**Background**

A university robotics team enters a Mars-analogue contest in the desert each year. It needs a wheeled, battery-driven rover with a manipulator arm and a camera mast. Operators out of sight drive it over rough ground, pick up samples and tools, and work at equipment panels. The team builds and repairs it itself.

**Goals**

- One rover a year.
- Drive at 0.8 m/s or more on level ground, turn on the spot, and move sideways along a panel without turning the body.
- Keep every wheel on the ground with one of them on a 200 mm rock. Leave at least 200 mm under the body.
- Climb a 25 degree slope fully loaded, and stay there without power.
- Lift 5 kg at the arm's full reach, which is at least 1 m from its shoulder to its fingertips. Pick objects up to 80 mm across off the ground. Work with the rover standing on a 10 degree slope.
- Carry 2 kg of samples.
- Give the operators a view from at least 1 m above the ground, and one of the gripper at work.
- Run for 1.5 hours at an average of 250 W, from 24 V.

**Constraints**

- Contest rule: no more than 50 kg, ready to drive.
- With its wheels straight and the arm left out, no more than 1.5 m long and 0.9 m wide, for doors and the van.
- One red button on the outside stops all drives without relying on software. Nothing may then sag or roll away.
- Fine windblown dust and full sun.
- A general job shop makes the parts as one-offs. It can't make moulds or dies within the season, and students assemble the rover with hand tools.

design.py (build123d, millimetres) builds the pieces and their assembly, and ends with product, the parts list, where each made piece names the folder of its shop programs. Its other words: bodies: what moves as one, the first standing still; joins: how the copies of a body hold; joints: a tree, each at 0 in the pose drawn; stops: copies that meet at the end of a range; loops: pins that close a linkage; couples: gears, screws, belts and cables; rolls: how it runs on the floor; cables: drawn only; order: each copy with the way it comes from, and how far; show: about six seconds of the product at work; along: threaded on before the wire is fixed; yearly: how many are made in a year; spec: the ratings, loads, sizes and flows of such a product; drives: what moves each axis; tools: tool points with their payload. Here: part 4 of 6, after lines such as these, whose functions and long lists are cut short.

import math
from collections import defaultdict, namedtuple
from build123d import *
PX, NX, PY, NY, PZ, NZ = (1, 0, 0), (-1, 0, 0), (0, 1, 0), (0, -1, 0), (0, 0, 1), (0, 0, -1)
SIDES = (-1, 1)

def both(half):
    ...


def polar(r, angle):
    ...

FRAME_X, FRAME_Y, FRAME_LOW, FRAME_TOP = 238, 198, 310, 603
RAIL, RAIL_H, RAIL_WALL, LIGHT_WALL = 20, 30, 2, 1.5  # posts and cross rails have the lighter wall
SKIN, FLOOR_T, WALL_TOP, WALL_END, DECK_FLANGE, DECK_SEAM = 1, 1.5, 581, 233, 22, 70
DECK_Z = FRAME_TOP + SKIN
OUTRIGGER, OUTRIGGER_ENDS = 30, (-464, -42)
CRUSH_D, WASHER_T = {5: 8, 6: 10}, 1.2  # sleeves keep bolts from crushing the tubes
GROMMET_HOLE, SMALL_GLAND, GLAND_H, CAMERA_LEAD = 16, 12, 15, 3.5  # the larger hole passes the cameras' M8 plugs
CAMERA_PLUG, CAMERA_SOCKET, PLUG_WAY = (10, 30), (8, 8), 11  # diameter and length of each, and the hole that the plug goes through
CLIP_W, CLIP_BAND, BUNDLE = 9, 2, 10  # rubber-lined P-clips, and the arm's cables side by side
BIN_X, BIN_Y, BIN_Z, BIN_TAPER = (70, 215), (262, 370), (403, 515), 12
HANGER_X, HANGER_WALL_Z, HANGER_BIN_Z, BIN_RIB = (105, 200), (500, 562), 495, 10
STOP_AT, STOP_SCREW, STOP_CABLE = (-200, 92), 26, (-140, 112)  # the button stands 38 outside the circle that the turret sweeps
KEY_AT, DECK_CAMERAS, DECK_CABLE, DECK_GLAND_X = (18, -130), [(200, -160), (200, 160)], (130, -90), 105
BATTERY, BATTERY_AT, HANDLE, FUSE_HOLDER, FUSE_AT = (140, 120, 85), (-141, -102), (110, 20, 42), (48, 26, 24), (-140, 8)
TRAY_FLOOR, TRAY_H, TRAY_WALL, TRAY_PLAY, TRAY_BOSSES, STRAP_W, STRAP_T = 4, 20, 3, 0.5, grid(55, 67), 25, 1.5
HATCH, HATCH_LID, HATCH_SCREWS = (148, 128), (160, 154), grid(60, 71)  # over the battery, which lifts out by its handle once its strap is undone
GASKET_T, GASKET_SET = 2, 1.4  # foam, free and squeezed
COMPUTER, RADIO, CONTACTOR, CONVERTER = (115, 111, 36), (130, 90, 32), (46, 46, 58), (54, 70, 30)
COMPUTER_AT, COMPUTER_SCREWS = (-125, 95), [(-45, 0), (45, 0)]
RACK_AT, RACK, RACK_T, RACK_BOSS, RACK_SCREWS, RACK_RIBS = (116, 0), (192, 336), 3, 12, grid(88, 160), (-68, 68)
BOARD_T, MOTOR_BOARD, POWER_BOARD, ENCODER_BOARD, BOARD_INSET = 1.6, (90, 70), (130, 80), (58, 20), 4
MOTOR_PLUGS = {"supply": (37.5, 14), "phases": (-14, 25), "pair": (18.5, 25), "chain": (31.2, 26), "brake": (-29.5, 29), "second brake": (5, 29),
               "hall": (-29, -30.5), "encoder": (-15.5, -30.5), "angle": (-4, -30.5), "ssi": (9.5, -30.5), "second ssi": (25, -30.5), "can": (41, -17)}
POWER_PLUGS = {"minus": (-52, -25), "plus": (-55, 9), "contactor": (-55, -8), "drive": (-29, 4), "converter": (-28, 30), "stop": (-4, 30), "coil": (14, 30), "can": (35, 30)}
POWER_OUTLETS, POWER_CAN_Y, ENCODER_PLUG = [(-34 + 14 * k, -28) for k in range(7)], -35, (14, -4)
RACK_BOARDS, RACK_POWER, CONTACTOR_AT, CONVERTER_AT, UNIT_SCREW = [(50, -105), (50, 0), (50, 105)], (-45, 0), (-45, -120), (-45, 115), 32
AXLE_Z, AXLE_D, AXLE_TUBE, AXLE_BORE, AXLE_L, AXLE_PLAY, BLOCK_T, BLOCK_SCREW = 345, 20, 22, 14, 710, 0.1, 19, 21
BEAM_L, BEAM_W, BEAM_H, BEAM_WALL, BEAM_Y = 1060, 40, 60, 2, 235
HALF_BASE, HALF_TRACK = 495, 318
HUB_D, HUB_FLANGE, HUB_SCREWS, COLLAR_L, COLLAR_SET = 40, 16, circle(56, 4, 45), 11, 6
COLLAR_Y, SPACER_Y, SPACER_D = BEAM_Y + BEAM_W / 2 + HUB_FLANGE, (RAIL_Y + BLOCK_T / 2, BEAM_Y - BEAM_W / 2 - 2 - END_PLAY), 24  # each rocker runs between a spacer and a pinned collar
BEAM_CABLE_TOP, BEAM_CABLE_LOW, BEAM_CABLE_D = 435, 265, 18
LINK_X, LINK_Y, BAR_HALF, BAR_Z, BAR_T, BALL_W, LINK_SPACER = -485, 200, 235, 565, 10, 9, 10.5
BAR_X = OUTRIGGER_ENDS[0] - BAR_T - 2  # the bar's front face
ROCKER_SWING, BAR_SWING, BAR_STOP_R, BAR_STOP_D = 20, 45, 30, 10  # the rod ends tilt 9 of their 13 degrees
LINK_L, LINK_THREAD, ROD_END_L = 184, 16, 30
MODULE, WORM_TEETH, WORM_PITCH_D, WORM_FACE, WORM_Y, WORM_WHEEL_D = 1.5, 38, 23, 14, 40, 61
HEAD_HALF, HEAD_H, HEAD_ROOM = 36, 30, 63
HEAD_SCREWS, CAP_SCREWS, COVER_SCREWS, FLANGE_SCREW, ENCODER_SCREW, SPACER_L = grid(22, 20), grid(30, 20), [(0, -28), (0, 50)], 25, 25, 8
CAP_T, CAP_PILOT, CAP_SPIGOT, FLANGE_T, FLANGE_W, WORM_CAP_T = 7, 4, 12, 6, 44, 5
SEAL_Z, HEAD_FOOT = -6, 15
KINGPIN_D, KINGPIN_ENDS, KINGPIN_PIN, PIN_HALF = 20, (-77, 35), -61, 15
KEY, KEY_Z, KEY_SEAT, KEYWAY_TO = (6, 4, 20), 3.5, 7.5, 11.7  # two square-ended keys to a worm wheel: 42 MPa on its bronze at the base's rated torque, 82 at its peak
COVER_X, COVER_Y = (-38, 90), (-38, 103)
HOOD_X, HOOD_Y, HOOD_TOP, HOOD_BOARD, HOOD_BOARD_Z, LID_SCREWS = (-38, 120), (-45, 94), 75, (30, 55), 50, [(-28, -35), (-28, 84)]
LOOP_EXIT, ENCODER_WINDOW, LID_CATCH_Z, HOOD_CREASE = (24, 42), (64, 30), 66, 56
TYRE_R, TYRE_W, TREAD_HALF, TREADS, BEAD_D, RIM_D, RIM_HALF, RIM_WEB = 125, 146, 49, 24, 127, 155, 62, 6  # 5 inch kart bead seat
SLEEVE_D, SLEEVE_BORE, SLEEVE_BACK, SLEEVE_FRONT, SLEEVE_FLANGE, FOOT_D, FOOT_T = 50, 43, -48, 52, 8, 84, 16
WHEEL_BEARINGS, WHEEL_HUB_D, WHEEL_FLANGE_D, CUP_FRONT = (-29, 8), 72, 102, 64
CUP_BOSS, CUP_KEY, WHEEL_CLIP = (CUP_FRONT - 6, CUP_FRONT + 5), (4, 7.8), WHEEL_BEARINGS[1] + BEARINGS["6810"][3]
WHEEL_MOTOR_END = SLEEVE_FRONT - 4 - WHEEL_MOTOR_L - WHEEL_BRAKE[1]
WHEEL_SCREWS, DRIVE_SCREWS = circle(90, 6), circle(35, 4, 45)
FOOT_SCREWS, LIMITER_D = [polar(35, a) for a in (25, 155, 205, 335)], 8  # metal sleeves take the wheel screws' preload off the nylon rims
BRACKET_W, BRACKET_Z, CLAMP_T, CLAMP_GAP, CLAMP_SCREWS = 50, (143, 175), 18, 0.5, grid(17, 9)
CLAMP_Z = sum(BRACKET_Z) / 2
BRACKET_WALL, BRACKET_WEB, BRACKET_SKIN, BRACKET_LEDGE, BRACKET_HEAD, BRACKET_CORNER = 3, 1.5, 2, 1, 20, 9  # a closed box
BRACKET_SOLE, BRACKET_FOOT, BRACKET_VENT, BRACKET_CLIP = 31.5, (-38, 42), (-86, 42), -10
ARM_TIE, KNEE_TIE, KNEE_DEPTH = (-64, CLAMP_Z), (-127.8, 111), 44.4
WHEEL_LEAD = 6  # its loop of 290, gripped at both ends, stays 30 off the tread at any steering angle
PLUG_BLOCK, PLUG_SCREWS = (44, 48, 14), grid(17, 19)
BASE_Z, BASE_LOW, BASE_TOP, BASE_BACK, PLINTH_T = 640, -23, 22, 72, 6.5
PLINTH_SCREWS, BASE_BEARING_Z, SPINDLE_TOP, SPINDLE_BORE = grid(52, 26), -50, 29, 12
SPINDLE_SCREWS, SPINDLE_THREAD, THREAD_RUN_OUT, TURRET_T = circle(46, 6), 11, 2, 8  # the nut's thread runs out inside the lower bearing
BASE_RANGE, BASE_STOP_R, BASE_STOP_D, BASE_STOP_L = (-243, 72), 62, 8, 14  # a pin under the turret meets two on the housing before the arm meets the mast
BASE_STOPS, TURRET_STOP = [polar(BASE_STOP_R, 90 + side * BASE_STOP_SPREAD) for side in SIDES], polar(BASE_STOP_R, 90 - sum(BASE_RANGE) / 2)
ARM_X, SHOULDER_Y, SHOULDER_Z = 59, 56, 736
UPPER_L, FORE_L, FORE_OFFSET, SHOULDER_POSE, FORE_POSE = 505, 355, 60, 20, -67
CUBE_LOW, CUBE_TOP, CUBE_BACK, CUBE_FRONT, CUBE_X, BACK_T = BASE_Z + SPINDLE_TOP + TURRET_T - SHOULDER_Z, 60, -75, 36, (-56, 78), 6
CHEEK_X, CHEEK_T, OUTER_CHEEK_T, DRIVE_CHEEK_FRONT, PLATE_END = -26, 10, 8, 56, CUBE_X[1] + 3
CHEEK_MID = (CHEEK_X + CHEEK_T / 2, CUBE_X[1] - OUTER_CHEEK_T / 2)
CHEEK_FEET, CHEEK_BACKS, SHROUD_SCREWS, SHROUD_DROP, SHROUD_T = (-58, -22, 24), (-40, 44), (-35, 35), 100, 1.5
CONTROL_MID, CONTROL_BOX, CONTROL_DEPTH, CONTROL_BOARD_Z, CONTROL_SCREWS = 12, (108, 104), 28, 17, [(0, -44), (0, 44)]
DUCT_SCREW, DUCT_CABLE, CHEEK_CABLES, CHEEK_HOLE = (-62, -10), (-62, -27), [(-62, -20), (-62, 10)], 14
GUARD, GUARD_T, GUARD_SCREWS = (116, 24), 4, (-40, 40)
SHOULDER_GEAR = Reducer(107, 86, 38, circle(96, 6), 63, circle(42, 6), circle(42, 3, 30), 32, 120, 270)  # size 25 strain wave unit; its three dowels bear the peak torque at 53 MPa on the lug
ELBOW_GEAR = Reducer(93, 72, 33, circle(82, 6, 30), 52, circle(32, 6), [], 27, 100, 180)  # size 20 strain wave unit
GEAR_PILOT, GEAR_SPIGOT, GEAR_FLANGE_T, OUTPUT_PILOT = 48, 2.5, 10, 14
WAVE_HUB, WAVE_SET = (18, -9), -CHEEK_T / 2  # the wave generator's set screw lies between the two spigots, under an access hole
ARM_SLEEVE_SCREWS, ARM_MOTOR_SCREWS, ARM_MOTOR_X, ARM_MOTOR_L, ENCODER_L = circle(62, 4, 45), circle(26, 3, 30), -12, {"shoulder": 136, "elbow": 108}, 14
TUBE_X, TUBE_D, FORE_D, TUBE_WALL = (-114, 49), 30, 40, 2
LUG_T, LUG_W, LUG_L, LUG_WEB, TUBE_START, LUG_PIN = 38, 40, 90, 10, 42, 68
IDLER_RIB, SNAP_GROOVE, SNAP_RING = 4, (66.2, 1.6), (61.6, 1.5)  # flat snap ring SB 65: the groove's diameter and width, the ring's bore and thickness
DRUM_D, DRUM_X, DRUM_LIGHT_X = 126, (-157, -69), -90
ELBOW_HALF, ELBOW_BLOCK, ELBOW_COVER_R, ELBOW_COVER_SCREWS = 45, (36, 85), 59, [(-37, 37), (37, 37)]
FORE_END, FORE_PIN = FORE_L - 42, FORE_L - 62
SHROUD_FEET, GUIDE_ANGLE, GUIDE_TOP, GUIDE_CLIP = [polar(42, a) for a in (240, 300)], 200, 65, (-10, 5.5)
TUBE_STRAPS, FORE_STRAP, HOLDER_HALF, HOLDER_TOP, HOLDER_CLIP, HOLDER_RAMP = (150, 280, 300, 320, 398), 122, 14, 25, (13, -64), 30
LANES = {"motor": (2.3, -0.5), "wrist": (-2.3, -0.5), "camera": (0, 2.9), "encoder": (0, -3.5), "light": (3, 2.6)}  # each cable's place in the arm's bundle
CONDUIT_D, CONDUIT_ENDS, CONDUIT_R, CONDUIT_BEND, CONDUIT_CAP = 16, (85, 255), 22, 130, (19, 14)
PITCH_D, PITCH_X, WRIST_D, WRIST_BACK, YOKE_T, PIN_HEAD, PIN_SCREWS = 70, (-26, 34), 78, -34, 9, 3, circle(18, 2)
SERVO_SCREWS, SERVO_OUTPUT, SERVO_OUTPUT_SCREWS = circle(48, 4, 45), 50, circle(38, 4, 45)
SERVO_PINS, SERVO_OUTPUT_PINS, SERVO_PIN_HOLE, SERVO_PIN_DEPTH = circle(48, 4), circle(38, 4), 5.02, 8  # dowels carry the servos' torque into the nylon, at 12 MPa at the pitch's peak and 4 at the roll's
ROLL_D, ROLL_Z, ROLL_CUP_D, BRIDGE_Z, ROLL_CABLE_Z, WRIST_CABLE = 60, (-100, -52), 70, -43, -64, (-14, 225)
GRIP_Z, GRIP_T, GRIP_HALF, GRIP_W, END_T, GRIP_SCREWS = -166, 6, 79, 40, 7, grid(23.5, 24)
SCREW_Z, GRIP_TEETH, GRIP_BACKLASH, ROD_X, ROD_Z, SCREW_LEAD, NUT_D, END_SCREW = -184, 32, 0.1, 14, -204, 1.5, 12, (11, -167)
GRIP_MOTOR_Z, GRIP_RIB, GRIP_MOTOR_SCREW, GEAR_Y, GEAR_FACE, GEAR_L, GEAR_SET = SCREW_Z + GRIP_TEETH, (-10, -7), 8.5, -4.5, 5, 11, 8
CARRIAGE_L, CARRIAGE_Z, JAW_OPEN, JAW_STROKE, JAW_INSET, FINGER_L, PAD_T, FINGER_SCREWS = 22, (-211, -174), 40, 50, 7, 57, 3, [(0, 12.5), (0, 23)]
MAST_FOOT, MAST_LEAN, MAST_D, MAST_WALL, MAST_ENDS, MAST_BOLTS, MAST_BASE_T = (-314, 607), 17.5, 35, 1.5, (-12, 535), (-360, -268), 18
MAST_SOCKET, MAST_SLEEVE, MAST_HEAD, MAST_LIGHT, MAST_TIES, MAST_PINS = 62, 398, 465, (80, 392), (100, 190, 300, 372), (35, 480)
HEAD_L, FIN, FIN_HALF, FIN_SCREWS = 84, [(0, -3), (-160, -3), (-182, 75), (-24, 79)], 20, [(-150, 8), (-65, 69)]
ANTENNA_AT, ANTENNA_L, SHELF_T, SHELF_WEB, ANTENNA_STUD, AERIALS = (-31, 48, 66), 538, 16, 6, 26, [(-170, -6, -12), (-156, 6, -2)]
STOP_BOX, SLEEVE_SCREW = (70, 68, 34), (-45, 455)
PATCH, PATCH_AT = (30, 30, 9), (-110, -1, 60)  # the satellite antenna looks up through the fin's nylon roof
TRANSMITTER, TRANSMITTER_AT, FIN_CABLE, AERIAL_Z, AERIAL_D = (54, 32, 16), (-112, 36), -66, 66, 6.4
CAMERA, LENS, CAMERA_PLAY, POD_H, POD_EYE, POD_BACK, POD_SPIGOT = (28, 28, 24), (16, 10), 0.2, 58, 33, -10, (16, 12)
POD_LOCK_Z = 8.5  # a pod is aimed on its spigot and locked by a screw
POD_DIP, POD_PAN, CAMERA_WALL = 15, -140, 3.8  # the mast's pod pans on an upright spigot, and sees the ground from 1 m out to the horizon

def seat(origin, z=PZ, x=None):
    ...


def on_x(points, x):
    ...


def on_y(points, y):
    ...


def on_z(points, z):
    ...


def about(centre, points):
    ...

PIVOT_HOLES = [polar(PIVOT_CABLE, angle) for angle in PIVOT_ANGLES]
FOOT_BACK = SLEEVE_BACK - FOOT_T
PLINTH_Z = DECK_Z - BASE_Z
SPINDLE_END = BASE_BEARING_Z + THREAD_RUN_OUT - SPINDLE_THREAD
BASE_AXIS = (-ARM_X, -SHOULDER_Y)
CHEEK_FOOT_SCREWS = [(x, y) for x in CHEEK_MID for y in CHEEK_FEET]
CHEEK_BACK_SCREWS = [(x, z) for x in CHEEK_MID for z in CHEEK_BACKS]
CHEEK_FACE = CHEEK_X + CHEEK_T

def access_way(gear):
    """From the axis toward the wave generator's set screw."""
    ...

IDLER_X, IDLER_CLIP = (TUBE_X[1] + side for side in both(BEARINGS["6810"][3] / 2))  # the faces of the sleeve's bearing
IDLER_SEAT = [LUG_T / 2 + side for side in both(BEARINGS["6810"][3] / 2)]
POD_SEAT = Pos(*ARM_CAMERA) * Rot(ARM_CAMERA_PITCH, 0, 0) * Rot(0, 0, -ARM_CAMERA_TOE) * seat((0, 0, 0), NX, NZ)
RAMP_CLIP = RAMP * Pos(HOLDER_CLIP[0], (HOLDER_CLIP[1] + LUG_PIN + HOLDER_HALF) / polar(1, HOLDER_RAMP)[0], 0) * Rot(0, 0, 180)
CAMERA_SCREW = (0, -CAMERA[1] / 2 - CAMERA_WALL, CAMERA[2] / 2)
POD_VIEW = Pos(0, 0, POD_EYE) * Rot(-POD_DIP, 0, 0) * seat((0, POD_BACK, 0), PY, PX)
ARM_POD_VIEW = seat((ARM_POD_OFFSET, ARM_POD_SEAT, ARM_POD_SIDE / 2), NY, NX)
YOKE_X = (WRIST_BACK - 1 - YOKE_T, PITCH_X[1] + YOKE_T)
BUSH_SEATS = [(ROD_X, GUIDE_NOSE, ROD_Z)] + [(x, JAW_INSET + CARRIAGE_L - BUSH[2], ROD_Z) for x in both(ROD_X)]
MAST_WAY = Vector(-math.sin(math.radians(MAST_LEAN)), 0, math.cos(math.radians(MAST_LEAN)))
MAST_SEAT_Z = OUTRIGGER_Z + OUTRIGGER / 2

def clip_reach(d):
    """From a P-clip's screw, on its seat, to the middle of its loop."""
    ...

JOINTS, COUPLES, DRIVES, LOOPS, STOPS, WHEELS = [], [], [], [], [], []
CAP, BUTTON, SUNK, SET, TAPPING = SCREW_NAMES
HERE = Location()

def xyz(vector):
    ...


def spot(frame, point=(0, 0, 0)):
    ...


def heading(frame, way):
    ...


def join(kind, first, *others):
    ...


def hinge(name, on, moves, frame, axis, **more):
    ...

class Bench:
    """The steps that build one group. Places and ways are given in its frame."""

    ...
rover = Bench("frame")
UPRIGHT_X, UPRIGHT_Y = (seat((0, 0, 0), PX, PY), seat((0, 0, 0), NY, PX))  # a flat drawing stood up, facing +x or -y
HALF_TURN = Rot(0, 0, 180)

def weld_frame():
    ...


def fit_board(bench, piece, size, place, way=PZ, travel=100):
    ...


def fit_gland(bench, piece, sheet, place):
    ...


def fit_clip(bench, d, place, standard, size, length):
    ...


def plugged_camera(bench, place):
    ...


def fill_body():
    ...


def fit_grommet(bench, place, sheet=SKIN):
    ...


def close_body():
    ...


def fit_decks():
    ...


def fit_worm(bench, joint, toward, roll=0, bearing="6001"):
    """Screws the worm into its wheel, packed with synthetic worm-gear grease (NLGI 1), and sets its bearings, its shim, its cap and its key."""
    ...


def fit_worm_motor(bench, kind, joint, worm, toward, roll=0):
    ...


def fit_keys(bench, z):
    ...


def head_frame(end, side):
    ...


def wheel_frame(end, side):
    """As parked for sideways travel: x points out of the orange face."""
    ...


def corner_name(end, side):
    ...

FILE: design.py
def build_head(end, side, rocker):
    corner, toward, frame = corner_name(end, side), end * side, head_frame(end, side)
    joint, fork = f"{corner} steering", f"{corner} fork"
    head = Bench(rocker, frame, f"{corner} head")
    head.put("Steering housing")
    upper = head.bearing("6004", Pos(0, 0, 14), fork, rocker, NZ, 60)
    pin = Bench(fork, wheel_frame(end, side) * Pos(0, 0, AXLE_Z - TYRE_R), f"{corner} kingpin")
    kingpin = pin.put("Kingpin")
    fit_keys(pin, KEY_Z)
    wheel = pin.put("Worm wheel")
    join("glue", kingpin, pin.put("Magnet", Pos(0, 0, KINGPIN_ENDS[1] - 3)))
    head.mount(pin, NZ, 80)
    cap = head.aside("cap", frame=Pos(0, 0, -HEAD_H))
    join("press", cap.put("Kingpin cap"), cap.put("Kingpin seal", Pos(0, 0, SEAL_Z)))
    lower = cap.bearing("6004", HERE, fork, rocker, PZ)
    head.mount(cap, NZ, 80)
    join("press", kingpin, upper[0], lower[0])
    head.screws(CAP, 4, 16, on_z(CAP_SCREWS, -HEAD_H - CAP_T), NZ)
    worm = fit_worm(head, joint, toward)
    motor = fit_worm_motor(head, "Steering", joint, worm, toward)
    posts, face = [(x, 0) for x in both(ENCODER_SCREW)], HEAD_H + SPACER_L + BOARD_T
    head.several("Board spacer", [Pos(*point) for point in on_z(posts, HEAD_H)])
    head.put("Encoder board", Pos(0, 0, face) * Rot(180, 0, 0))
    head.screws(CAP, 3, 16, on_z(posts, face), PZ)
    join("press", kingpin, head.put("Dowel 5x30", head.frame.inverse() * pin.frame * seat((-PIN_HALF, 0, KINGPIN_PIN), PX), PX, 50, fork))
    hinge(joint, rocker, fork, frame, (0, 0, toward), range=[-10, 190])  # straight ahead is 90
    COUPLES.append({"follows": f"{joint} worm", "drive": joint, "ratio": toward * WORM_TEETH, "between": [worm, wheel]})
    DRIVES.append({"joint": joint, "by": motor, "rated": 13, "peak": 30, "speed": 75, "brake": True})
    return head


def fit_cover(bench, end, side):
    frame, hand = bench.frame.inverse() * head_frame(end, side), "Left" if side > 0 else "Right"
    cover = bench.put(f"{hand} cover" if end > 0 else f"{hand} hood", frame)
    bench.screws(CAP, 4, 12, on_z(COVER_SCREWS, HEAD_H + 5), PZ, frame=frame)
    fit_gland(bench, "Wheel gland", cover, frame * seat((end * side * COVER_X[0], *LOOP_EXIT), (-end * side, 0, 0)))
    if end < 0:
        fit_board(bench, "Motor board", MOTOR_BOARD, frame * Pos(-side * HOOD_BOARD[0], HOOD_BOARD[1], HOOD_BOARD_Z))
        bench.put("Hood lid", frame * Pos(0, sum(HOOD_Y) / 2, HOOD_TOP) * Rot(0, 0, 90 + 90 * side))
        bench.screws(TAPPING, 4.2, 13, [(-side * x, y, HOOD_TOP + 2) for x, y in LID_SCREWS], PZ, frame=frame)
        bench.screws(TAPPING, 2.9, 9.5, [(-side * HOOD_X[1], sum(HOOD_Y) / 2, LID_CATCH_Z)], (-side, 0, 0), frame=frame)


def leg_clip(flank):
    return seat((BRACKET_CLIP, flank * BRACKET_W / 2, CLAMP_Z), (0, flank, 0), PZ)


def fit_wheel(end, side):
    corner, frame, flank = corner_name(end, side), wheel_frame(end, side), -end * side
    fork, wheel, axle = f"{corner} fork", f"{corner} wheel", Rot(0, 90, 0)
    leg = Bench(fork, frame, f"{corner} leg")
    bracket = leg.put("Wheel bracket")
    for s in SIDES:
        join("weld", bracket, leg.put("Bracket side", Pos(0, s * (BRACKET_W - BRACKET_SKIN) / 2 + BRACKET_SKIN / 2, 0) * UPRIGHT_Y, (0, s, 0), 20))  # TIG all round, dressed flush
    hub = leg.aside("hub", frame=axle)
    sleeve = hub.put("Motor sleeve")
    face = Pos(0, 0, SLEEVE_FRONT - 4)
    motor = hub.unit([("Wheel motor", None), ("Wheel motor shaft", wheel)], face, NZ, 160)
    hub.screws(CAP, 4, 10, on_z(DRIVE_SCREWS, SLEEVE_FRONT), PZ)
    leg.mount(hub, PX, 130)
    leg.screws(SUNK, 5, 16, on_z(FOOT_SCREWS, SLEEVE_BACK + SLEEVE_FLANGE), PZ, frame=axle)
    shell = leg.aside("shell", wheel, axle)
    body = shell.put("Wheel hub")
    for z, way in zip(WHEEL_BEARINGS, (NZ, PZ)):
        join("press", body, shell.bearing("6810", Pos(0, 0, z), fork, wheel, way, 30)[1])
    join("press", body, shell.put("Wheel seal", Pos(0, 0, WHEEL_BEARINGS[0] - 8), NZ, 20))
    leg.mount(shell, PX, 110)
    join("snap", sleeve, leg.put("Circlip", axle * Pos(0, 0, WHEEL_CLIP + 0.05), PX, 60))
    leg.put("Plug block", axle * Pos(0, 0, FOOT_BACK) * Rot(0, 180, 0), NX, 40)
    leg.screws(CAP, 3, 20, on_z(PLUG_SCREWS, FOOT_BACK - PLUG_BLOCK[2]), NZ, frame=axle)
    join("press", motor[0], leg.put("Motor plug", axle * Pos(0, 0, WHEEL_MOTOR_END - 2) * Rot(0, 180, 0), NX, 20))
    mounted = Bench(fork, frame)
    mounted.steps = rover.steps
    mounted.mount(leg, [(-30, 0, 0), (0, 0, -200)])
    mounted.put("Kingpin clamp", Pos(0, 0, CLAMP_Z) * UPRIGHT_X, PX, 60)
    mounted.screws(CAP, 5, 30, on_x(about((0, CLAMP_Z), CLAMP_SCREWS), CLAMP_T + CLAMP_GAP), PX)
    fit_clip(mounted, WHEEL_LEAD, leg_clip(flank), BUTTON, 4, 8)
    for piece, (x, z), depth_way in (("Arm tie", ARM_TIE, PZ), ("Knee tie", KNEE_TIE, PX)):
        join("tie", bracket, mounted.put(piece, seat((x, 0, z), Vector(depth_way).cross(Vector(0, flank, 0)), depth_way), in_place="tied"))
    rim = mounted.aside(f"{corner} tyre", wheel, axle)
    tyre = rim.put("Tyre")
    halves = rim.put("Inner rim", Rot(0, 180, 0), NZ), rim.put("Outer rim")
    join("glue", tyre, *halves)
    join("glue", halves[1], *rim.several("Rim sleeve", [Pos(*point) for point in on_z(WHEEL_SCREWS, -RIM_WEB)], PZ, 80))
    mounted.mount(rim, PX, 160)
    mounted.put("Drive cup", axle, PX, 80, wheel)
    mounted.screws(CAP, 5, 25, on_z(WHEEL_SCREWS, RIM_WEB + 5), PZ, wheel, axle)
    mounted.put("Hub cap", axle, PX, 40, wheel)
    mounted.screws(BUTTON, 4, 10, [(0, 0, CUP_FRONT + 7.5)], PZ, wheel, axle)
    hinge(wheel, fork, wheel, frame, (-end, 0, 0))
    DRIVES.append({"joint": wheel, "by": motor, "rated": 8, "peak": 20, "speed": 456, "brake": True})
    # 0.17 N m x 66 x 0.72, 5000 rpm. The brake closes without power: 0.14 N m x 66 holds 9.2 N m, the rover on 35 degrees
    WHEELS.append([wheel, tyre])


def fit_rocker(side):
    rocker = f"{'left' if side > 0 else 'right'} rocker"
    frame = Pos(0, side * BEAM_Y, AXLE_Z) * Rot(0, 0, 90 + 90 * side)
    out = (0, side, 0)
    rover.put("Axle spacer", seat((0, side * SPACER_Y[0], AXLE_Z), out), out, 200)
    beam = Bench(rocker, frame, rocker)
    beam.put("Beam")
    for point in on_y(PIVOT_HOLES, BEAM_W / 2):
        fit_grommet(beam, seat(point, PY), BEAM_WALL)
    for x in both(BEAM_CABLE_LOW):
        fit_grommet(beam, seat((x, 0, -BEAM_H / 2), NZ), BEAM_WALL)
    flange_face = Pos(0, -BEAM_W / 2, 0) * UPRIGHT_Y
    hub = beam.put("Pivot hub", flange_face, NY, 60)
    beam.screws(CAP, 5, 16, on_y(HUB_SCREWS, BEAM_WALL - BEAM_W / 2), PY)
    join("press", hub, beam.bearing("6004", flange_face * Pos(0, 0, HUB_FLANGE - 12), "frame", rocker, NY, 30)[1],
         beam.bearing("6804", flange_face * Pos(0, 0, -BEAM_W - 2), "frame", rocker, PY, 30)[1])
    for end in SIDES:
        beam.mount(build_head(end, side, rocker), NY)
        beam.screws(CAP, 6, 12, on_y(about((-side * end * HALF_BASE, 0), HEAD_SCREWS), BEAM_WALL - BEAM_W / 2), PY)
        fit_cover(beam, end, side)
    rover.mount(beam, out, 200)
    collar = seat((0, side * COLLAR_Y, AXLE_Z), out, PZ)
    rover.put("Axle collar", collar, out, 200)
    rover.screws(SET, 5, 10, [(16, 0, COLLAR_SET)], PX, frame=collar)
    join("press", "Axle-1", rover.put("Axle plug", seat((0, side * AXLE_L / 2, AXLE_Z), out), out, 20))
    for end in SIDES:
        fit_wheel(end, side)
    hinge(rocker, "frame", rocker, Pos(0, side * BEAM_Y, AXLE_Z), PY, range=list(both(ROCKER_SWING)), holds_by="load")


def fit_differential(plate):
    bar = rover.aside("differential", "bar", Pos(BAR_X - BAR_T, 0, BAR_Z) * UPRIGHT_X)
    blade = bar.put("Differential bar")
    stops = bar.several("Dowel 10x20", [Pos(y, 0, 0) for y in both(BAR_STOP_R)])
    join("press", blade, *stops, bar.put("Flanged bush"))
    rover.mount(bar, NX, 40)
    rover.put("Shoulder screw", seat((OUTRIGGER_ENDS[0] - BAR_T - 12, 0, BAR_Z), NX), NX, 40)
    hinge("differential", "frame", "bar", Pos(BAR_X, 0, BAR_Z), PX, range=[-BAR_SWING, BAR_SWING], holds_by="load")
    STOPS.extend({"joint": "differential", "at": angle, "between": [stop, plate]} for angle, stop in zip(both(BAR_SWING), stops))
    for side, hand in zip(SIDES, ("right", "left")):
        rocker, body, y, inward = f"{hand} rocker", f"{hand} link", side * LINK_Y, (0, -side, 0)
        top, low, web = Vector(BAR_X + LINK_SPACER + BALL_W / 2, side * BAR_HALF, BAR_Z), Vector(LINK_X, y, AXLE_Z), side * (BEAM_Y - BEAM_W / 2)
        up = (top - low).normalized()
        rover.put("Link spacer", seat((BAR_X, top.Y, BAR_Z), PX), PX, 30, "bar")
        rover.put("Link spacer", seat((LINK_X, web, AXLE_Z), inward), inward, 30, rocker)
        link = rover.aside(body, body)
        link.put("Link rod", seat((top + low - up * LINK_L) / 2, up))
        for ball, way, bolt, owner in ((top, up, PX, "bar"), (low, -up, PY, rocker)):
            across = way.cross(Vector(bolt)).normalized()
            link.put("Jam nut M6", seat(ball - way * ROD_END_L, -way), tuple(way), 30)
            link.unit([("Rod end", None, seat(ball, across.cross(way), across)), ("Rod end ball", owner, seat(ball, bolt))], HERE, tuple(way), 30)
        rover.mount(link, [(20, -side * 20, 0), (0, -side * 60, 0)])
        rover.screws(CAP, 6, 30, [top + Vector(BALL_W / 2, 0, 0)], PX, "bar")
        rover.put("Lock nut M6", seat((LINK_X, web + side * BEAM_WALL, AXLE_Z), (0, side, 0), PZ), NX, 80, rocker)
        rover.screws(CAP, 6, 30, [(LINK_X, y - side * BALL_W / 2, AXLE_Z)], inward, rocker)
        for end in SIDES:
            plug = rover.put("Beam plug", seat((end * BEAM_L / 2, side * BEAM_Y, AXLE_Z), (end, 0, 0), PY), (end, 0, 0), 30, rocker)
            join("press", f"Beam-{1 + (side > 0)}", plug)
        JOINTS.append({"name": body, "type": "ball", "on": "bar", "moves": body, "at": xyz(top), "axis": xyz(up), "slack": True})  # between its two balls a link is free to rock about its length
        LOOPS.append({"between": [body, rocker], "at": xyz(low), "axis": list(PY), "type": "ball"})


BASE = Pos(0, 0, BASE_Z) * HALF_TURN
SHOULDER = Pos(ARM_X, SHOULDER_Y, SHOULDER_Z)
UPPER = SHOULDER * Rot(SHOULDER_POSE, 0, 0)
ELBOW = UPPER * Pos(0, UPPER_L, 0)
FOREARM = ELBOW * Rot(FORE_POSE - SHOULDER_POSE, 0, 0)
WRIST = FOREARM * Pos(0, FORE_L, FORE_OFFSET)
TOOL = WRIST * Rot(-FORE_POSE, 0, 0)
CONTROL_BOARD = Pos(0, 0, CONTROL_BOARD_Z) * Rot(180, 0, 0)
HOLDER = ELBOW * Pos(TUBE_X[0], 0, 0)
SHOULDER_CLIP = Pos(CHEEK_MID[0], SHROUD_SCREWS[0], CUBE_TOP + SHROUD_T) * HALF_TURN
CHEEK_GROMMETS = {"Supply grommet": seat((CHEEK_X, *CHEEK_CABLES[0]), NX), "Bundle grommet": seat((CHEEK_X, *CHEEK_CABLES[1]), NX), "Duct grommet": seat((CUBE_X[1], *DUCT_CABLE), PX)}
GUIDE = FOREARM * Rot(GUIDE_ANGLE - 90, 0, 0) * Pos(5, 0, 0)
ELBOW_CLIP = Pos(*GUIDE_CLIP, GUIDE_TOP) * Rot(0, 0, -90)
SHOULDER_RANGE = [-20 - SHOULDER_POSE, 130 - SHOULDER_POSE]  # at its lowest the fingers reach 65 below the ground
CONDUIT = seat((0, 0, FORE_OFFSET), PY, (-1, 0, -1))
CONDUIT_END = Pos((FORE_D + CONDUIT_D) / 2 + CONDUIT_R, 0, CONDUIT_ENDS[1]) * Rot(0, CONDUIT_BEND, 0) * Pos(-CONDUIT_R, 0, 0)
OUTWARD = seat((CHEEK_X, 0, 0), NX, PY)  # from a drive cheek toward its reducer


def fit_base():
    base = Bench("frame", BASE, "arm base")
    housing = base.put("Base housing")
    posts = base.several("Dowel 8x14", [Pos(*point) for point in on_z(BASE_STOPS, BASE_TOP - TURRET_T)], PZ, 20)
    join("press", housing, *posts)
    upper = base.bearing("6005", Pos(0, 0, BASE_TOP - 12), "turret", "frame", PZ, 30)
    shaft = base.aside("spindle", "turret")
    spindle = shaft.put("Spindle")
    for piece, z, way in (("Cable bush", SPINDLE_END, NZ), ("Sealing bush", SPINDLE_TOP + 3, PZ)):
        join("press", spindle, shaft.put(piece, seat((0, 0, z), way, NX), way, 20))
    fit_keys(shaft, -KEY_Z)
    base.mount(shaft)
    wheel = base.put("Worm wheel", Rot(180, 0, 0), NZ, 80, "turret")
    base.put("Spindle sleeve", HERE, NZ, 80, "turret")
    base.put("Plinth", HERE, NZ)
    base.screws(CAP, 5, 25, on_z(CAP_SCREWS, PLINTH_Z), NZ)
    base.bearing("6004", Pos(0, 0, BASE_BEARING_Z), "turret", "frame", NZ, 40)
    base.put("Bearing nut", Pos(0, 0, BASE_BEARING_Z), NZ, 30, "turret")
    join("press", spindle, upper[0])
    worm = fit_worm(base, "base", -1, 90, "7001")
    rover.mount(base)
    rover.screws(CAP, 6, 50, on_z(PLINTH_SCREWS, DECK_Z + PLINTH_T), PZ)
    rover.several("Lock nut M6", [seat(point, NZ) for point in on_z(PLINTH_SCREWS, FRAME_TOP - RAIL_H)], NZ, 30)
    base.steps = rover.steps
    motor = fit_worm_motor(base, "Base", "base", worm, -1, 90)
    hinge("base", "frame", "turret", BASE, PZ, range=list(BASE_RANGE))  # straight ahead is -90
    COUPLES.append({"follows": "base worm", "drive": "base", "ratio": WORM_TEETH, "between": [worm, wheel]})
    DRIVES.append({"joint": "base", "by": motor, "rated": 26, "peak": 50, "speed": 30, "brake": True})
    # 0.07 N m x 33 x 0.72 x 38 x 0.42; the peak swings the full load at full reach up 32 degrees, with 1.75 kN on the worm's angular-contact bearings.
    return posts


def fit_pitch_motor(bench, joint):
    """The motor in its sleeve, on the inner face of a drive cheek."""
    sleeve = bench.aside("motor", frame=UPRIGHT_X)
    tube_name = sleeve.put("Arm sleeve")
    name, face = f"{joint.capitalize()} motor", Pos(0, 0, ARM_MOTOR_X) * Rot(0, 180, 0)
    encoder = f"{joint.capitalize()} encoder", None, Pos(0, 0, -ARM_MOTOR_L[joint]) * Rot(0, 180, 0)
    motor = sleeve.unit([(name, None), (f"{name} shaft", f"{joint} input", HALF_TURN), encoder], face, PZ, 130)[:2]
    sleeve.screws(CAP, 3, 10, on_z(ARM_MOTOR_SCREWS, CHEEK_FACE), NZ)
    bench.mount(sleeve, PX, 80)
    bench.screws(CAP, 4, 14, on_x(ARM_SLEEVE_SCREWS, CHEEK_FACE + 6), PX)
    return tube_name, motor


def fit_idler(bench, sleeve, along):
    """The second tube's lug and its bearing; along is the upper arm's frame, with y toward the tube."""
    place = bench.frame.inverse() * along * seat((TUBE_X[1] + LUG_T / 2, 0, 0), NX, PY)
    idler = bench.aside("idler", "brace", place)
    lug = idler.put("Idler lug")
    join("press", lug, idler.bearing("6810", Pos(0, 0, IDLER_SEAT[0]), bench.body, "brace", NZ, 30)[1])
    join("snap", lug, idler.put("Snap ring", Pos(0, 0, IDLER_SEAT[0] - SNAP_RING[1] - 0.05), NZ, 30))
    bench.mount(idler, PX, 130)
    join("snap", sleeve, bench.put("Circlip", Pos(IDLER_CLIP + 0.05, 0, 0) * UPRIGHT_X, PX, 110))
    return lug


def fit_reducer(bench, joint, gear, along, motor):
    name, turn = joint.capitalize(), OUTWARD.inverse() * bench.frame.inverse() * along * OUTWARD
    parts = bench.unit([(f"{name} reducer", None), (f"{name} reducer output", "upper arm", turn), (f"{name} wave generator", f"{joint} input")], OUTWARD, NX, 40)
    bench.screws(CAP, 5, 20, on_z(gear.screws, GEAR_FLANGE_T), PZ, frame=OUTWARD)
    bench.screws(SET, 4, 5, [access_way(gear) * WAVE_HUB[0] / 2 + (CHEEK_X - WAVE_SET, 0, 0)], access_way(gear), f"{joint} input", deep=CUBE_TOP)
    hinge(f"{joint} input", bench.body, f"{joint} input", bench.frame, PX)
    COUPLES.append({"follows": f"{joint} input", "drive": joint, "ratio": -gear.ratio if joint == "shoulder" else gear.ratio, "between": [parts[2], parts[1]], "unit": True})
    return OUTWARD * turn


def fit_drive_lug(bench, joint, gear, frame):
    lug = bench.put(f"{joint.capitalize()} lug", frame * Pos(0, 0, gear.height), NX, 40, "upper arm")
    if gear.output_pins:  # anaerobic retaining compound beds the dowels in the lug while they stand in the output's waxed holes: all three bear, and the lug still comes off
        join("glue", lug, *bench.several("Dowel 6x20", [frame * Pos(*point) for point in on_z(gear.output_pins, gear.height - LUG_WEB)], NX, 70, "upper arm"))
    bench.screws(CAP, 6, 20, on_z(gear.output_screws, gear.height + LUG_WEB), PZ, "upper arm", frame)
    return lug


def at_work(body, frame, name):
    """A bench whose steps are done on the rover itself."""
    bench = Bench(body, frame, name)
    bench.steps = rover.steps
    return bench


def fit_shoulder(posts):
    cube, under = Bench("turret", SHOULDER, "shoulder"), CUBE_LOW - TURRET_T
    plate = cube.put("Turret plate", Pos(0, 0, under))
    pin = cube.put("Dowel 8x14", Pos(*BASE_AXIS, CUBE_LOW - BASE_STOP_L) * Pos(*TURRET_STOP), NZ, 20)
    join("press", plate, pin)
    STOPS.extend({"joint": "base", "at": angle, "between": [pin, post]} for angle, post in zip(BASE_RANGE, posts[::-1]))
    cube.put("Drive cheek")
    cube.screws(BUTTON, 5, 16, on_z(CHEEK_FOOT_SCREWS[:3], under), NZ)
    sleeve, motor = fit_pitch_motor(cube, "shoulder")
    idler = fit_idler(cube, sleeve, UPPER)
    cube.put("Outer cheek", HERE, PX)
    cube.screws(BUTTON, 5, 16, on_z(CHEEK_FOOT_SCREWS[3:], under), NZ)
    cube.put("Cheek guard", HERE, PY, 40)
    cube.screws(CAP, 3, 10, [(CHEEK_MID[1], CUBE_FRONT + GUARD_T, z) for z in GUARD_SCREWS], PY, deep=GUARD[1])
    rover.mount(cube)
    turret, back = at_work("turret", SHOULDER, "turret"), CUBE_BACK - BACK_T
    turret.screws(SUNK, 5, 14, on_z(about(BASE_AXIS, SPINDLE_SCREWS), CUBE_LOW), PZ)
    frame = fit_reducer(turret, "shoulder", SHOULDER_GEAR, UPPER, motor)
    lug = fit_drive_lug(turret, "shoulder", SHOULDER_GEAR, frame)
    rear = turret.aside("back")
    join("glue", rear.put("Back plate", Pos(0, CUBE_BACK, 0) * UPRIGHT_Y), rear.put("Plug cover", HERE, PY, 40),
         rear.put("Controller gasket", Pos(CONTROL_MID, back, 0) * UPRIGHT_Y, NY, 20))
    turret.mount(rear, NY)
    turret.screws(SUNK, 5, 16, on_y(CHEEK_BACK_SCREWS[:2], back), NY)
    turret.screws(CAP, 5, 16, on_y(CHEEK_BACK_SCREWS[2:], back), NY)
    for piece, place in CHEEK_GROMMETS.items():
        turret.put(piece, place, in_place="opened")
    box = turret.aside("controller", frame=Pos(CONTROL_MID, back, 0) * UPRIGHT_Y)
    box.put("Controller cover")
    fit_board(box, "Motor board", MOTOR_BOARD, CONTROL_BOARD, NZ)
    turret.mount(box, NY)
    turret.screws(TAPPING, 4.2, 16, on_y(about((CONTROL_MID, 0), CONTROL_SCREWS), CUBE_BACK), PY)
    turret.put("Shoulder shroud", Pos(0, 0, CUBE_TOP))
    turret.screws(BUTTON, 4, 8, [(CHEEK_MID[0], SHROUD_SCREWS[1], CUBE_TOP + SHROUD_T)], PZ)
    fit_clip(turret, BUNDLE, SHOULDER_CLIP, BUTTON, 4, 10)
    turret.put("Cable duct", HERE, PX, 60)
    turret.screws(CAP, 4, 12, [(CUBE_X[1] + 4, *DUCT_SCREW)], PX)
    drum = turret.aside("drum", "upper arm", frame)
    join("glue", drum.put("Shoulder drum"), drum.put("Shoulder light", Pos(0, 0, CHEEK_X - DRUM_LIGHT_X - 3.5)))
    turret.mount(drum, NX)
    turret.screws(CAP, 5, 20, [(0, 0, SHOULDER_GEAR.height + LUG_WEB + 6)], PZ, "upper arm", frame)
    hinge("shoulder", "turret", "upper arm", SHOULDER, PX, range=SHOULDER_RANGE)
    DRIVES.append({"joint": "shoulder", "by": motor, "rated": 100, "peak": 200, "speed": 22, "brake": True})  # 0.1 N m x 16 x 0.8 x 120 x 0.65
    return lug, idler


def fit_pod(bench, piece, place, view):
    pod = bench.aside("pod", frame=place)
    pod.put(piece)
    pod.mount(plugged_camera(pod, view), tuple(heading(view, PZ)), 80)
    pod.screws(CAP, 4, 10, [CAMERA_SCREW], NY, frame=view)
    bench.mount(pod, tuple(heading(place, PZ)), 30)
    bench.screws(TAPPING, 4.2, 16, [(POD_SPIGOT[0] / 2 + 16, 0, POD_LOCK_Z)], PX, frame=place)


def fit_upper_arm(roots):
    arm = at_work("upper arm", UPPER, "upper arm")
    bodies = ("upper arm", "brace")
    tubes = [arm.put("Upper tube", seat((x, 0, 0), PY, PZ), PY, body=body) for x, body in zip(TUBE_X, bodies)]
    for x, tube_name, lug, body in zip(TUBE_X, tubes, roots, bodies):
        join("glue", tube_name, lug)
        join("press", lug, arm.put("Dowel 5x40", Pos(x, LUG_PIN, -LUG_W / 2), PZ, 50, body))
    elbow, back = Bench("forearm", FOREARM, "elbow"), ELBOW * Rot(180, 0, 0)
    housing = elbow.put("Elbow housing")
    sleeve, motor = fit_pitch_motor(elbow, "elbow")
    shroud = elbow.put("Elbow shroud", HERE, PX, 180)
    elbow.screws(CAP, 4, 12, on_x(SHROUD_FEET, CHEEK_FACE + 4), PX)
    join("glue", shroud, elbow.put("Cable guide", FOREARM.inverse() * GUIDE, (0, *polar(1, GUIDE_ANGLE)), 30))
    fit_clip(elbow, BUNDLE, FOREARM.inverse() * GUIDE * ELBOW_CLIP, TAPPING, 4.2, 13)
    idler = fit_idler(elbow, sleeve, back)
    frame = fit_reducer(elbow, "elbow", ELBOW_GEAR, back, motor)
    way = access_way(ELBOW_GEAR)
    join("press", housing, elbow.put("Access plug", seat(way * (ELBOW_HALF + 2) + (CHEEK_X - WAVE_SET, 0, 0), way), tuple(way), 20))
    elbow.put("Elbow cover", OUTWARD, NX, 50)
    elbow.screws(CAP, 4, 10, on_x(ELBOW_COVER_SCREWS, CHEEK_X - 5), NX)
    lug = fit_drive_lug(elbow, "elbow", ELBOW_GEAR, frame)
    end = Bench("upper arm", HOLDER, "elbow lug")
    end.steps = elbow.steps
    holder = end.put("Camera holder", HERE, NY, 50)
    arm.mount(elbow, PY)
    pins = []
    for x, tube_name, socket, length, body in zip(TUBE_X, tubes, (lug, idler), (50, 40), bodies):
        join("glue", tube_name, socket)
        pins.append(arm.put(f"Dowel 5x{length}", Pos(x, UPPER_L - LUG_PIN, -length / 2), NZ, 60, body))
        join("press", socket, pins[-1])
    join("glue", holder, pins[0])
    fit_clip(arm, BUNDLE, UPPER.inverse() * HOLDER * RAMP_CLIP, TAPPING, 4.2, 13)
    fit_pod(arm, "Arm pod", UPPER.inverse() * HOLDER * POD_SEAT, ARM_POD_VIEW)
    for y in TUBE_STRAPS:
        join("tie", tubes[0], arm.put("Tube strap", seat((TUBE_X[0], y, 0), PY, PZ), in_place="wound"))
    hinge("elbow", "upper arm", "forearm", ELBOW, PX, range=[-63, 57])  # 30 to 150 degrees between the links
    DRIVES.append({"joint": "elbow", "by": motor, "rated": 52, "peak": 107, "speed": 26, "brake": True})  # 0.065 N m x 16 x 0.8 x 100 x 0.65
    hinge("brace", "turret", "brace", UPPER * Pos(TUBE_X[1], 0, 0), PX, range=SHOULDER_RANGE)
    LOOPS.append({"between": ["brace", "forearm"], "at": spot(ELBOW, (TUBE_X[1], 0, 0)), "axis": list(PX)})
    fore = at_work("forearm", FOREARM, "forearm")
    tube_name = fore.put("Forearm tube", seat((0, 0, FORE_OFFSET), PY, PX), PY, 110)
    join("glue", tube_name, housing)
    join("press", housing, fore.put("Dowel 5x50", seat((-25, 0, FORE_OFFSET), PX), PX, 60))
    join("press", tube_name, fore.put("Tube plug", seat((0, -ELBOW_HALF, FORE_OFFSET), NY), NY, 30))
    conduit = fore.put("Conduit", CONDUIT, (-1, 0, -1), 40)
    join("tie", fore.put("Forearm strap", CONDUIT * Pos(0, 0, FORE_STRAP), in_place="wound"), tube_name, conduit)
    join("glue", conduit, fore.put("Conduit cap", CONDUIT * CONDUIT_END, tuple(heading(CONDUIT * CONDUIT_END, PZ)), 20))
    return tube_name


def build_gripper():
    grip, along = Bench("gripper", TOOL, "gripper"), seat((0, 0, 0), PY, PZ)
    grip.put("Gripper frame")
    motor_axis, screw_axis = Pos(0, 0, GRIP_MOTOR_Z) * along, Pos(0, 0, SCREW_Z) * along
    motor = grip.unit([("Gripper motor", None, Rot(0, 0, 90)), ("Gripper motor shaft", "motor gear")], motor_axis * Pos(0, 0, GRIP_RIB[0]), [(0, -17, 0), (0, 0, 40)])
    grip.screws(BUTTON, 3, 6, [(x, GRIP_RIB[1], GRIP_MOTOR_Z) for x in both(GRIP_MOTOR_SCREW)], PY)
    pinion = grip.put("Motor gear", motor_axis * Pos(0, 0, GEAR_Y), [(0, 11.5, 0), (0, 0, 40)], body="motor gear")
    grip.screws(SET, 3, 6, [(7.5, 0, GEAR_Y + GEAR_SET)], PX, "motor gear", motor_axis)
    spindle = grip.aside("screw", "lead screw")
    phase = screw_axis * Rot(0, 0, 180 + 180 / GRIP_TEETH)
    screw = spindle.put("Lead screw", phase)
    gear = spindle.put("Screw gear", phase * Pos(0, 0, GEAR_Y), PY)
    spindle.screws(SET, 3, 4, [(7.5, 0, GEAR_Y + GEAR_SET)], PX, frame=phase)
    plates, pads, carriages, nuts = [], [], [], []
    for side, jaw in zip(SIDES, ("near jaw", "far jaw")):
        slide = spindle.aside(jaw, jaw, Pos(0, side * JAW_OPEN, 0) * Rot(0, 0, 90 - 90 * side))
        carriages.append(slide.put("Carriage"))
        nuts.append(slide.put("Lead nut", Pos(0, JAW_INSET + 2, SCREW_Z) * along, PY, 30))
        guide = slide.put("Guide tube", seat(BUSH_SEATS[0], PY), PY, 60)
        bushes = [slide.put("Jaw bush", seat(point, PY), NY if point[1] < 0 else PY, 20) for point in BUSH_SEATS]
        join("press", guide, *bushes[::2])
        join("glue", carriages[-1], nuts[-1], guide, bushes[1])  # cured in line, on the rods and the screw
        finger = slide.put("Finger", HERE, NZ)
        slide.screws(TAPPING, 4.2, 16, on_z(FINGER_SCREWS, CARRIAGE_Z[0] - 5), NZ)
        pads.append(slide.put("Finger pad", Pos(0, PAD_T, CARRIAGE_Z[0] - FINGER_L + 24) * UPRIGHT_Y, NY, 20))
        join("glue", finger, pads[-1])
        spindle.mount(slide, (0, side, 0), 60)
    grip.mount(spindle, NZ, 40)
    rods = grip.several("Guide rod", [Pos(x, -GRIP_HALF - END_T, ROD_Z) * along for x in both(ROD_X)], PY, 170)
    for side in SIDES:
        end = grip.aside(f"end {side + 2}", frame=Rot(0, 0, 90 + 90 * side) * Pos(0, -GRIP_HALF, SCREW_Z) * UPRIGHT_Y)
        plates.append(end.put("End plate"))
        inner, outer = end.bearing("625", HERE, "lead screw", "gripper", NZ, 20)
        join("press", plates[-1], outer, *rods)
        join("press", screw, inner)
        grip.mount(end, (0, side, 0), 20)
        grip.screws(TAPPING, 2.9, 16, [(x, side * (GRIP_HALF + END_T), END_SCREW[1]) for x in both(END_SCREW[0])], (0, side, 0))
    hinge("lead screw", "gripper", "lead screw", TOOL * screw_axis, PZ)
    hinge("motor gear", "gripper", "motor gear", TOOL * motor_axis, PZ)
    for side, jaw, plate, carriage in zip(SIDES, ("near jaw", "far jaw"), plates, carriages):
        JOINTS.append({"name": jaw, "type": "slide", "on": "gripper", "moves": jaw, "at": spot(TOOL, (0, side * JAW_OPEN, SCREW_Z)), "axis": heading(TOOL, (0, side, 0)), "range": [-JAW_OPEN, JAW_STROKE - JAW_OPEN]})
        STOPS.extend([{"joint": jaw, "at": JAW_STROKE - JAW_OPEN, "between": [carriage, plate]}, {"joint": jaw, "at": -JAW_OPEN, "between": pads[::-side]}])
    COUPLES.extend([{"follows": "lead screw", "drive": "near jaw", "ratio": 360 / SCREW_LEAD, "between": [screw, nuts[0]], "unit": True},
                    {"follows": "far jaw", "drive": "lead screw", "ratio": SCREW_LEAD / 360, "between": [nuts[1], screw], "unit": True},
                    {"follows": "motor gear", "drive": "lead screw", "ratio": -1, "between": [pinion, gear]}])
    DRIVES.append({"joint": "near jaw", "by": motor, "rated": 120, "peak": 170, "speed": 7.5, "brake": True})
    return grip


def fit_servo_pins(bench, points, way, shell, body=None):
    pins = bench.several("Dowel 5x16", [seat(point, way) for point in points], way, 30, body)
    join("glue", shell, *pins)  # bonded in the nylon, a slip fit in the servo

def fit_wrist(tube_name):
    wrist = Bench("forearm", WRIST, "wrist")
    housing = wrist.put("Wrist housing")
    join("glue", housing, wrist.bearing("688", Pos(WRIST_BACK, 0, 0) * UPRIGHT_X, "yoke", "forearm", NX, 20)[1])
    pitch = wrist.unit([("Pitch servo", None), ("Pitch servo output", "yoke", Rot(0, 0, -FORE_POSE))], Pos(PITCH_X[0], 0, 0) * UPRIGHT_X, PX, 80)
    wrist.screws(CAP, 4, 10, on_x(SERVO_SCREWS, WRIST_BACK + 4.5), NX)
    fit_servo_pins(wrist, on_x(SERVO_PINS, PITCH_X[0] + SERVO_PIN_DEPTH), NX, housing)
    cup = Bench("yoke", TOOL, "yoke")
    yoke = cup.put("Wrist yoke")
    roll = cup.unit([("Roll servo", None), ("Roll servo output", "gripper")], seat((0, 0, ROLL_Z[1]), NZ, PX), NZ, 70)
    cup.screws(CAP, 4, 10, on_z(SERVO_SCREWS, BRIDGE_Z - 5), PZ)
    fit_servo_pins(cup, on_z(SERVO_PINS, ROLL_Z[1] - SERVO_PIN_DEPTH), PZ, yoke)
    join("glue", yoke, cup.put("Wrist light", Pos(0, 0, ROLL_Z[0] + 4), NZ, 20))
    hand = Bench("yoke", TOOL, "hand")
    hand.steps = wrist.steps
    hand.mount(cup, NZ, 90)
    for x, way in zip(YOKE_X, (NX, PX)):
        hand.put("Wrist pin", seat((x, 0, 0), way, PY), way, 30)
        hand.screws(TAPPING, 2.9, 9.5, on_x(PIN_SCREWS, x + way[0] * PIN_HEAD), way)
    hand.screws(CAP, 4, 12, on_x(SERVO_OUTPUT_SCREWS, YOKE_X[1] - 4), PX)
    fit_servo_pins(hand, on_x(SERVO_OUTPUT_PINS, PITCH_X[1] - SERVO_PIN_DEPTH), PX, yoke)
    shell = hand.put("Gripper housing", HERE, NZ, 30, "gripper")
    hand.screws(CAP, 4, 12, on_z(SERVO_OUTPUT_SCREWS, ROLL_Z[0] - 5), NZ, "gripper")
    fit_servo_pins(hand, on_z(SERVO_OUTPUT_PINS, ROLL_Z[0] + SERVO_PIN_DEPTH), NZ, shell, "gripper")
    hand.mount(build_gripper(), NZ, 50)
    hand.screws(TAPPING, 2.9, 13, on_z(GRIP_SCREWS, GRIP_Z - GRIP_T), NZ, "gripper")
    fore = at_work("forearm", WRIST, "forearm")
    fore.mount(wrist, PY, 60)
    join("glue", tube_name, housing)
    join("glue", housing, fore.put("Dowel 5x50", seat((-25, FORE_PIN - FORE_L, 0), PX), PX, 60))
    hinge("wrist pitch", "forearm", "yoke", WRIST, PX, range=[FORE_POSE, FORE_POSE + 180])
    hinge("wrist roll", "yoke", "gripper", TOOL * Pos(0, 0, ROLL_Z[0]), PZ, range=[-180, 180])
    DRIVES.extend([{"joint": "wrist pitch", "by": pitch, "rated": 18, "peak": 36, "speed": 45, "brake": True}, {"joint": "wrist roll", "by": roll, "rated": 5, "peak": 11, "speed": 90}])
    return shell


MAST = Pos(MAST_FOOT[0], 0, MAST_FOOT[1]) * Rot(0, -MAST_LEAN, 0)
FIN_FRAME = Pos(*spot(MAST, (0, 0, MAST_HEAD)))
MAST_POD = FIN_FRAME * Pos(MAST_WAY * HEAD_L) * Rot(0, 0, POD_PAN)


def fit_mast():
    foot = rover.put("Mast foot")
    top, under = MAST_SEAT_Z + MAST_BASE_T, MAST_SEAT_Z - OUTRIGGER
    rover.several("Large washer", [Pos(x, 0, top) for x in MAST_BOLTS], PZ, 12)
    rover.screws(CAP, 5, 60, [(x, 0, top + WASHER_T) for x in MAST_BOLTS], PZ)
    rover.several("Mast bolt sleeve", [Pos(x, 0, under) for x in MAST_BOLTS], NZ, 50)
    rover.several("Large washer", [Pos(x, 0, under - WASHER_T) for x in MAST_BOLTS], NZ, 30)
    rover.several("Lock nut M5", [seat((x, 0, under - WASHER_T), NZ) for x in MAST_BOLTS], NZ, 30)
    return foot


def raise_mast(foot):
    mast = Bench("frame", MAST, "mast")
    pole = mast.put("Mast tube", Rot(0, 0, 90))
    join("glue", pole, mast.put("Mast collar", HERE, NZ, 120), mast.put("Mast sleeve", HERE, PZ, 180))
    mast.screws(TAPPING, 2.9, 16, [(29, 0, SLEEVE_SCREW[1])], PX, frame=Rot(0, 0, SLEEVE_SCREW[0]))
    for angle in (-60, 60, 180):
        join("glue", pole, mast.put("Mast light", Rot(0, 0, angle), (*polar(1, angle), 0), 30))
    for z in MAST_TIES:
        join("tie", "Mast light-1", mast.put("Cable tie", Pos(0, 0, z), in_place="tied"))
    fin = Bench("frame", FIN_FRAME, "mast head")
    head = fin.put("Mast head")
    for x, y, lean in AERIALS:
        join("glue", head, fin.put("Aerial", Pos(x, y, AERIAL_Z) * Rot(0, lean, 0), tuple(heading(Rot(0, lean, 0), PZ)), 30))
    join("glue", head, fin.put("Satellite antenna", Pos(*PATCH_AT), PY, 60))
    lid = fin.aside("lid")
    join("glue", lid.put("Fin lid", Pos(0, FIN_HALF + SKIN, 0) * UPRIGHT_Y), lid.put("Video transmitter", seat((TRANSMITTER_AT[0], FIN_HALF, TRANSMITTER_AT[1]), NY, PX), NY, 30))  # thermal tape: the lid is its heat sink
    fin.mount(lid, PY, 60)
    fin.screws(TAPPING, 2.9, 9.5, on_y(FIN_SCREWS, FIN_HALF + SKIN), PY)
    join("glue", *fin.unit([("Antenna", None), ("Antenna cap", None)], Pos(*ANTENNA_AT), PZ, 40))
    fin.put("Antenna nut", Pos(*ANTENNA_AT) * Pos(0, 0, -SHELF_WEB) * Rot(180, 0, 0), NZ, 30)
    mast.mount(fin, PZ, 110)
    join("glue", head, mast.put("Dowel 5x50", seat((0, -25, MAST_PINS[1]), PY), NY, 70))
    fit_pod(mast, "Mast pod", MAST.inverse() * MAST_POD, POD_VIEW)
    up = at_work("frame", MAST, "mast foot")
    up.mount(mast, PZ, 100)
    join("glue", pole, foot, head)
    join("glue", foot, up.put("Dowel 5x40", seat((0, -20, MAST_PINS[0]), PY), NY, 60))


PIVOT_PLATE = weld_frame()
MAST_SOCKET_COPY = fit_mast()
fit_decks()
BASE_POSTS = fit_base()
fill_body()
close_body()
rover.put("Hatch", Pos(*BATTERY_AT, DECK_Z + GASKET_SET))
rover.screws(BUTTON, 4, 8, on_z(about(BATTERY_AT, HATCH_SCREWS), DECK_Z + GASKET_SET + SKIN), PZ)
for rocker_side in SIDES:
    fit_rocker(rocker_side)
fit_differential(PIVOT_PLATE)
rover.put("Bin", HERE, PY)
rover.screws(TAPPING, 4.2, 19, [(x, BIN_Y[0] + BIN_RIB, HANGER_BIN_Z) for x in HANGER_X], PY)
HAND = fit_wrist(fit_upper_arm(fit_shoulder(BASE_POSTS)))
raise_mast(MAST_SOCKET_COPY)


# ---------------------------------------------------------------- Cables

# Camera leads go through their holes M8 plug first, and the split glands close round them. The other leads are drawn in with crimped ends,
# which are then clamped or clicked into their plugs' housings.
CABLES = []  # most have several cores; the keyed plugs at the boards and units are not drawn
BLACK_LEAD, RED_LEAD, GREY_LEAD, YELLOW_LEAD, WHITE_LEAD = "black rubber", "#a3261c rubber", "#7c7f88 rubber", "#d9a51e rubber", "white rubber"
RACK_TOP = Pos(*RACK_AT, FRAME_LOW + RACK_BOSS + BOARD_T)
POWER = RACK_TOP * Pos(*RACK_POWER) * Rot(0, 0, 90)
RIGHT_BOARD, BASE_BOARD, LEFT_BOARD = (RACK_TOP * Pos(*at) for at in RACK_BOARDS)
ARM_BOARD = SHOULDER * Pos(CONTROL_MID, CUBE_BACK - BACK_T, 0) * UPRIGHT_Y * CONTROL_BOARD * Pos(0, 0, BOARD_T)
BATTERY_TOP, COMPUTER_TOP = Pos(*BATTERY_AT, FRAME_LOW + TRAY_FLOOR + BATTERY[2]), Pos(*COMPUTER_AT, FRAME_LOW + COMPUTER[2])
FUSE_TOP = Pos(*FUSE_AT, FRAME_LOW + FUSE_HOLDER[2])
CONTACTOR_TOP, CONVERTER_TOP = (Pos(*RACK_AT, FRAME_LOW + RACK_BOSS + size[2]) * Pos(*at) for at, size in ((CONTACTOR_AT, CONTACTOR), (CONVERTER_AT, CONVERTER)))


def stops_of(runs):
    """Each run is a body, a frame and points in it. A point's fourth item is the cable's way there; else its neighbours give it."""
    stops = [(body, Vector(spot(frame, point[:3])), point[3:] and Vector(heading(frame, point[3]))) for body, frame, points in runs for point in points]
    legs = [(b[1] - a[1]).normalized() for a, b in zip(stops, stops[1:])]
    return [(body, at, (way or before + after).normalized()) for (body, at, way), before, after in zip(stops, legs[:1] + legs, legs + legs[-1:])]


def cable(d, finish, *runs):
    CABLES.append({"d": d, "finish": finish, "through": [[body, xyz(at), xyz(way)] for body, at, way in stops_of(runs)]})


def lanes(*runs):
    """The runs of each cable in a bundle whose middle takes these runs."""
    stops, before, across, result = iter(stops_of(runs)), Vector(NX), Vector(PY), defaultdict(list)
    for body, _, points in runs:
        for name in LANES:
            result[name].append((body, HERE, []))
        for _, (_, at, way) in zip(points, stops):
            before, across = way, across - (before + way) * across.dot(way) / (1 + before.dot(way))  # the bundle bends without a twist
            for name, (u, v) in LANES.items():
                result[name][-1][2].append((*(at + across * u + way.cross(across) * v), tuple(way)))
    return result


def through_clip(d, way=1):
    x, _, z = clip_reach(d)
    return [(x, way * y, z, (0, way, 0)) for y in both(CLIP_W / 2)]


def from_camera(body, view, *points):
    return body, view, [(0, 0, -2 - CAMERA_PLUG[1], NZ), *points]


def to_camera(body, view, *points):
    return body, view, [*points, (0, 0, -2 - CAMERA_PLUG[1], PZ)]


def out_of(frame, at, body="frame", rise=20):
    """From a plug that stands on the frame's plane."""
    return body, frame, [(*at, 0, PZ), (*at, rise, PZ)]


def into(frame, at, body="frame", rise=20):
    return body, frame, [(*at, rise, NZ), (*at, 0, NZ)]


def inside(*points):
    return "frame", HERE, points


def jumper(d, finish, start, end):
    """An arch between two plugs in the body."""
    a, b = (Vector(spot(frame, points[k][:3])) for (_, frame, points), k in ((start, -1), (end, 0)))
    crown = max(a.Z, b.Z) + min(0.5 * math.hypot(b.X - a.X, b.Y - a.Y), 45)
    cable(d, finish, start, inside(((a.X + b.X) / 2, (a.Y + b.Y) / 2, crown, (b.X - a.X, b.Y - a.Y, 0))), end)


def branch(body, board, plug, trunk, rise):
    """The signal or brake cores leave a cable above its plug for a plug of their own."""
    (x, y), (to_x, to_y) = MOTOR_PLUGS[plug], MOTOR_PLUGS[trunk]
    arch = [(x, y + 8, rise + 2, PY), (to_x, to_y, rise, PY)] if y < to_y else [(to_x, to_y, rise, (to_x - x, to_y - y, 0))]
    cable(2, GREY_LEAD, (body, board, [(x, y, 0, PZ), (x, y, rise - 6, PZ), *arch]))


def wire_supply():
    key = Pos(*KEY_AT, DECK_Z - 36)
    cable(6, RED_LEAD, out_of(BATTERY_TOP, (-45, 40)), inside((-178, -26, 428, PY)), into(FUSE_TOP, (-14, 0), rise=60))
    cable(6, RED_LEAD, out_of(FUSE_TOP, (14, 0), rise=70), inside((-60, -70, 480)), ("frame", key, [(-8, 0, -30, PZ), (-8, 0, 0, PZ)]))
    cable(6, RED_LEAD, ("frame", key, [(8, 0, 0, NZ), (8, 0, -30, NZ)]), into(POWER, POWER_PLUGS["plus"], rise=70))
    jumper(6, BLACK_LEAD, out_of(BATTERY_TOP, (50, 40)), into(POWER, POWER_PLUGS["minus"], rise=60))
    for side, terminal in zip(SIDES, ("drive", "contactor")):
        jumper(6, RED_LEAD, out_of(POWER, POWER_PLUGS[terminal], rise=65), into(CONTACTOR_TOP, (side * 12, 0), rise=10))
    jumper(3.5, BLACK_LEAD, out_of(POWER, POWER_PLUGS["coil"], rise=50), into(CONTACTOR_TOP, (-15, 16)))
    (x, y), side = STOP_CABLE, STOP_AT[0] + STOP_BOX[0] / 2
    cable(3.5, YELLOW_LEAD, out_of(POWER, POWER_PLUGS["stop"], rise=60), inside((-60, 60, 490), (x, y, FRAME_TOP - 30, PZ), (x, y, DECK_Z + GLAND_H, PZ), (x + 2, y - 18, DECK_Z + 40, NY),
                                                                              (side + 20, STOP_AT[1] - 18, DECK_Z + 22), (side, STOP_AT[1] - 18, DECK_Z + 16, NX)))
    jumper(4.5, BLACK_LEAD, out_of(POWER, POWER_PLUGS["converter"], rise=40), into(CONVERTER_TOP, (-12, -28)))
    jumper(4.5, BLACK_LEAD, out_of(CONVERTER_TOP, (-12, 28)), into(COMPUTER_TOP, (45, 40)))
    jumper(3.5, GREY_LEAD, out_of(COMPUTER_TOP, (45, -45)), into(POWER, POWER_PLUGS["can"], rise=45))
    for board, outlet in ((RIGHT_BOARD, 1), (BASE_BOARD, 2), (LEFT_BOARD, 5)):
        jumper(6, BLACK_LEAD, out_of(POWER, POWER_OUTLETS[outlet]), into(board, MOTOR_PLUGS["supply"]))
        branch("frame", board, "can", "supply", 20)
    for x, y in POWER_OUTLETS[:4] + POWER_OUTLETS[5:]:
        cable(2, GREY_LEAD, ("frame", POWER, [(x, POWER_CAN_Y, 0, PZ), (x, POWER_CAN_Y, 8, PZ), (x, y, 24, PZ)]))
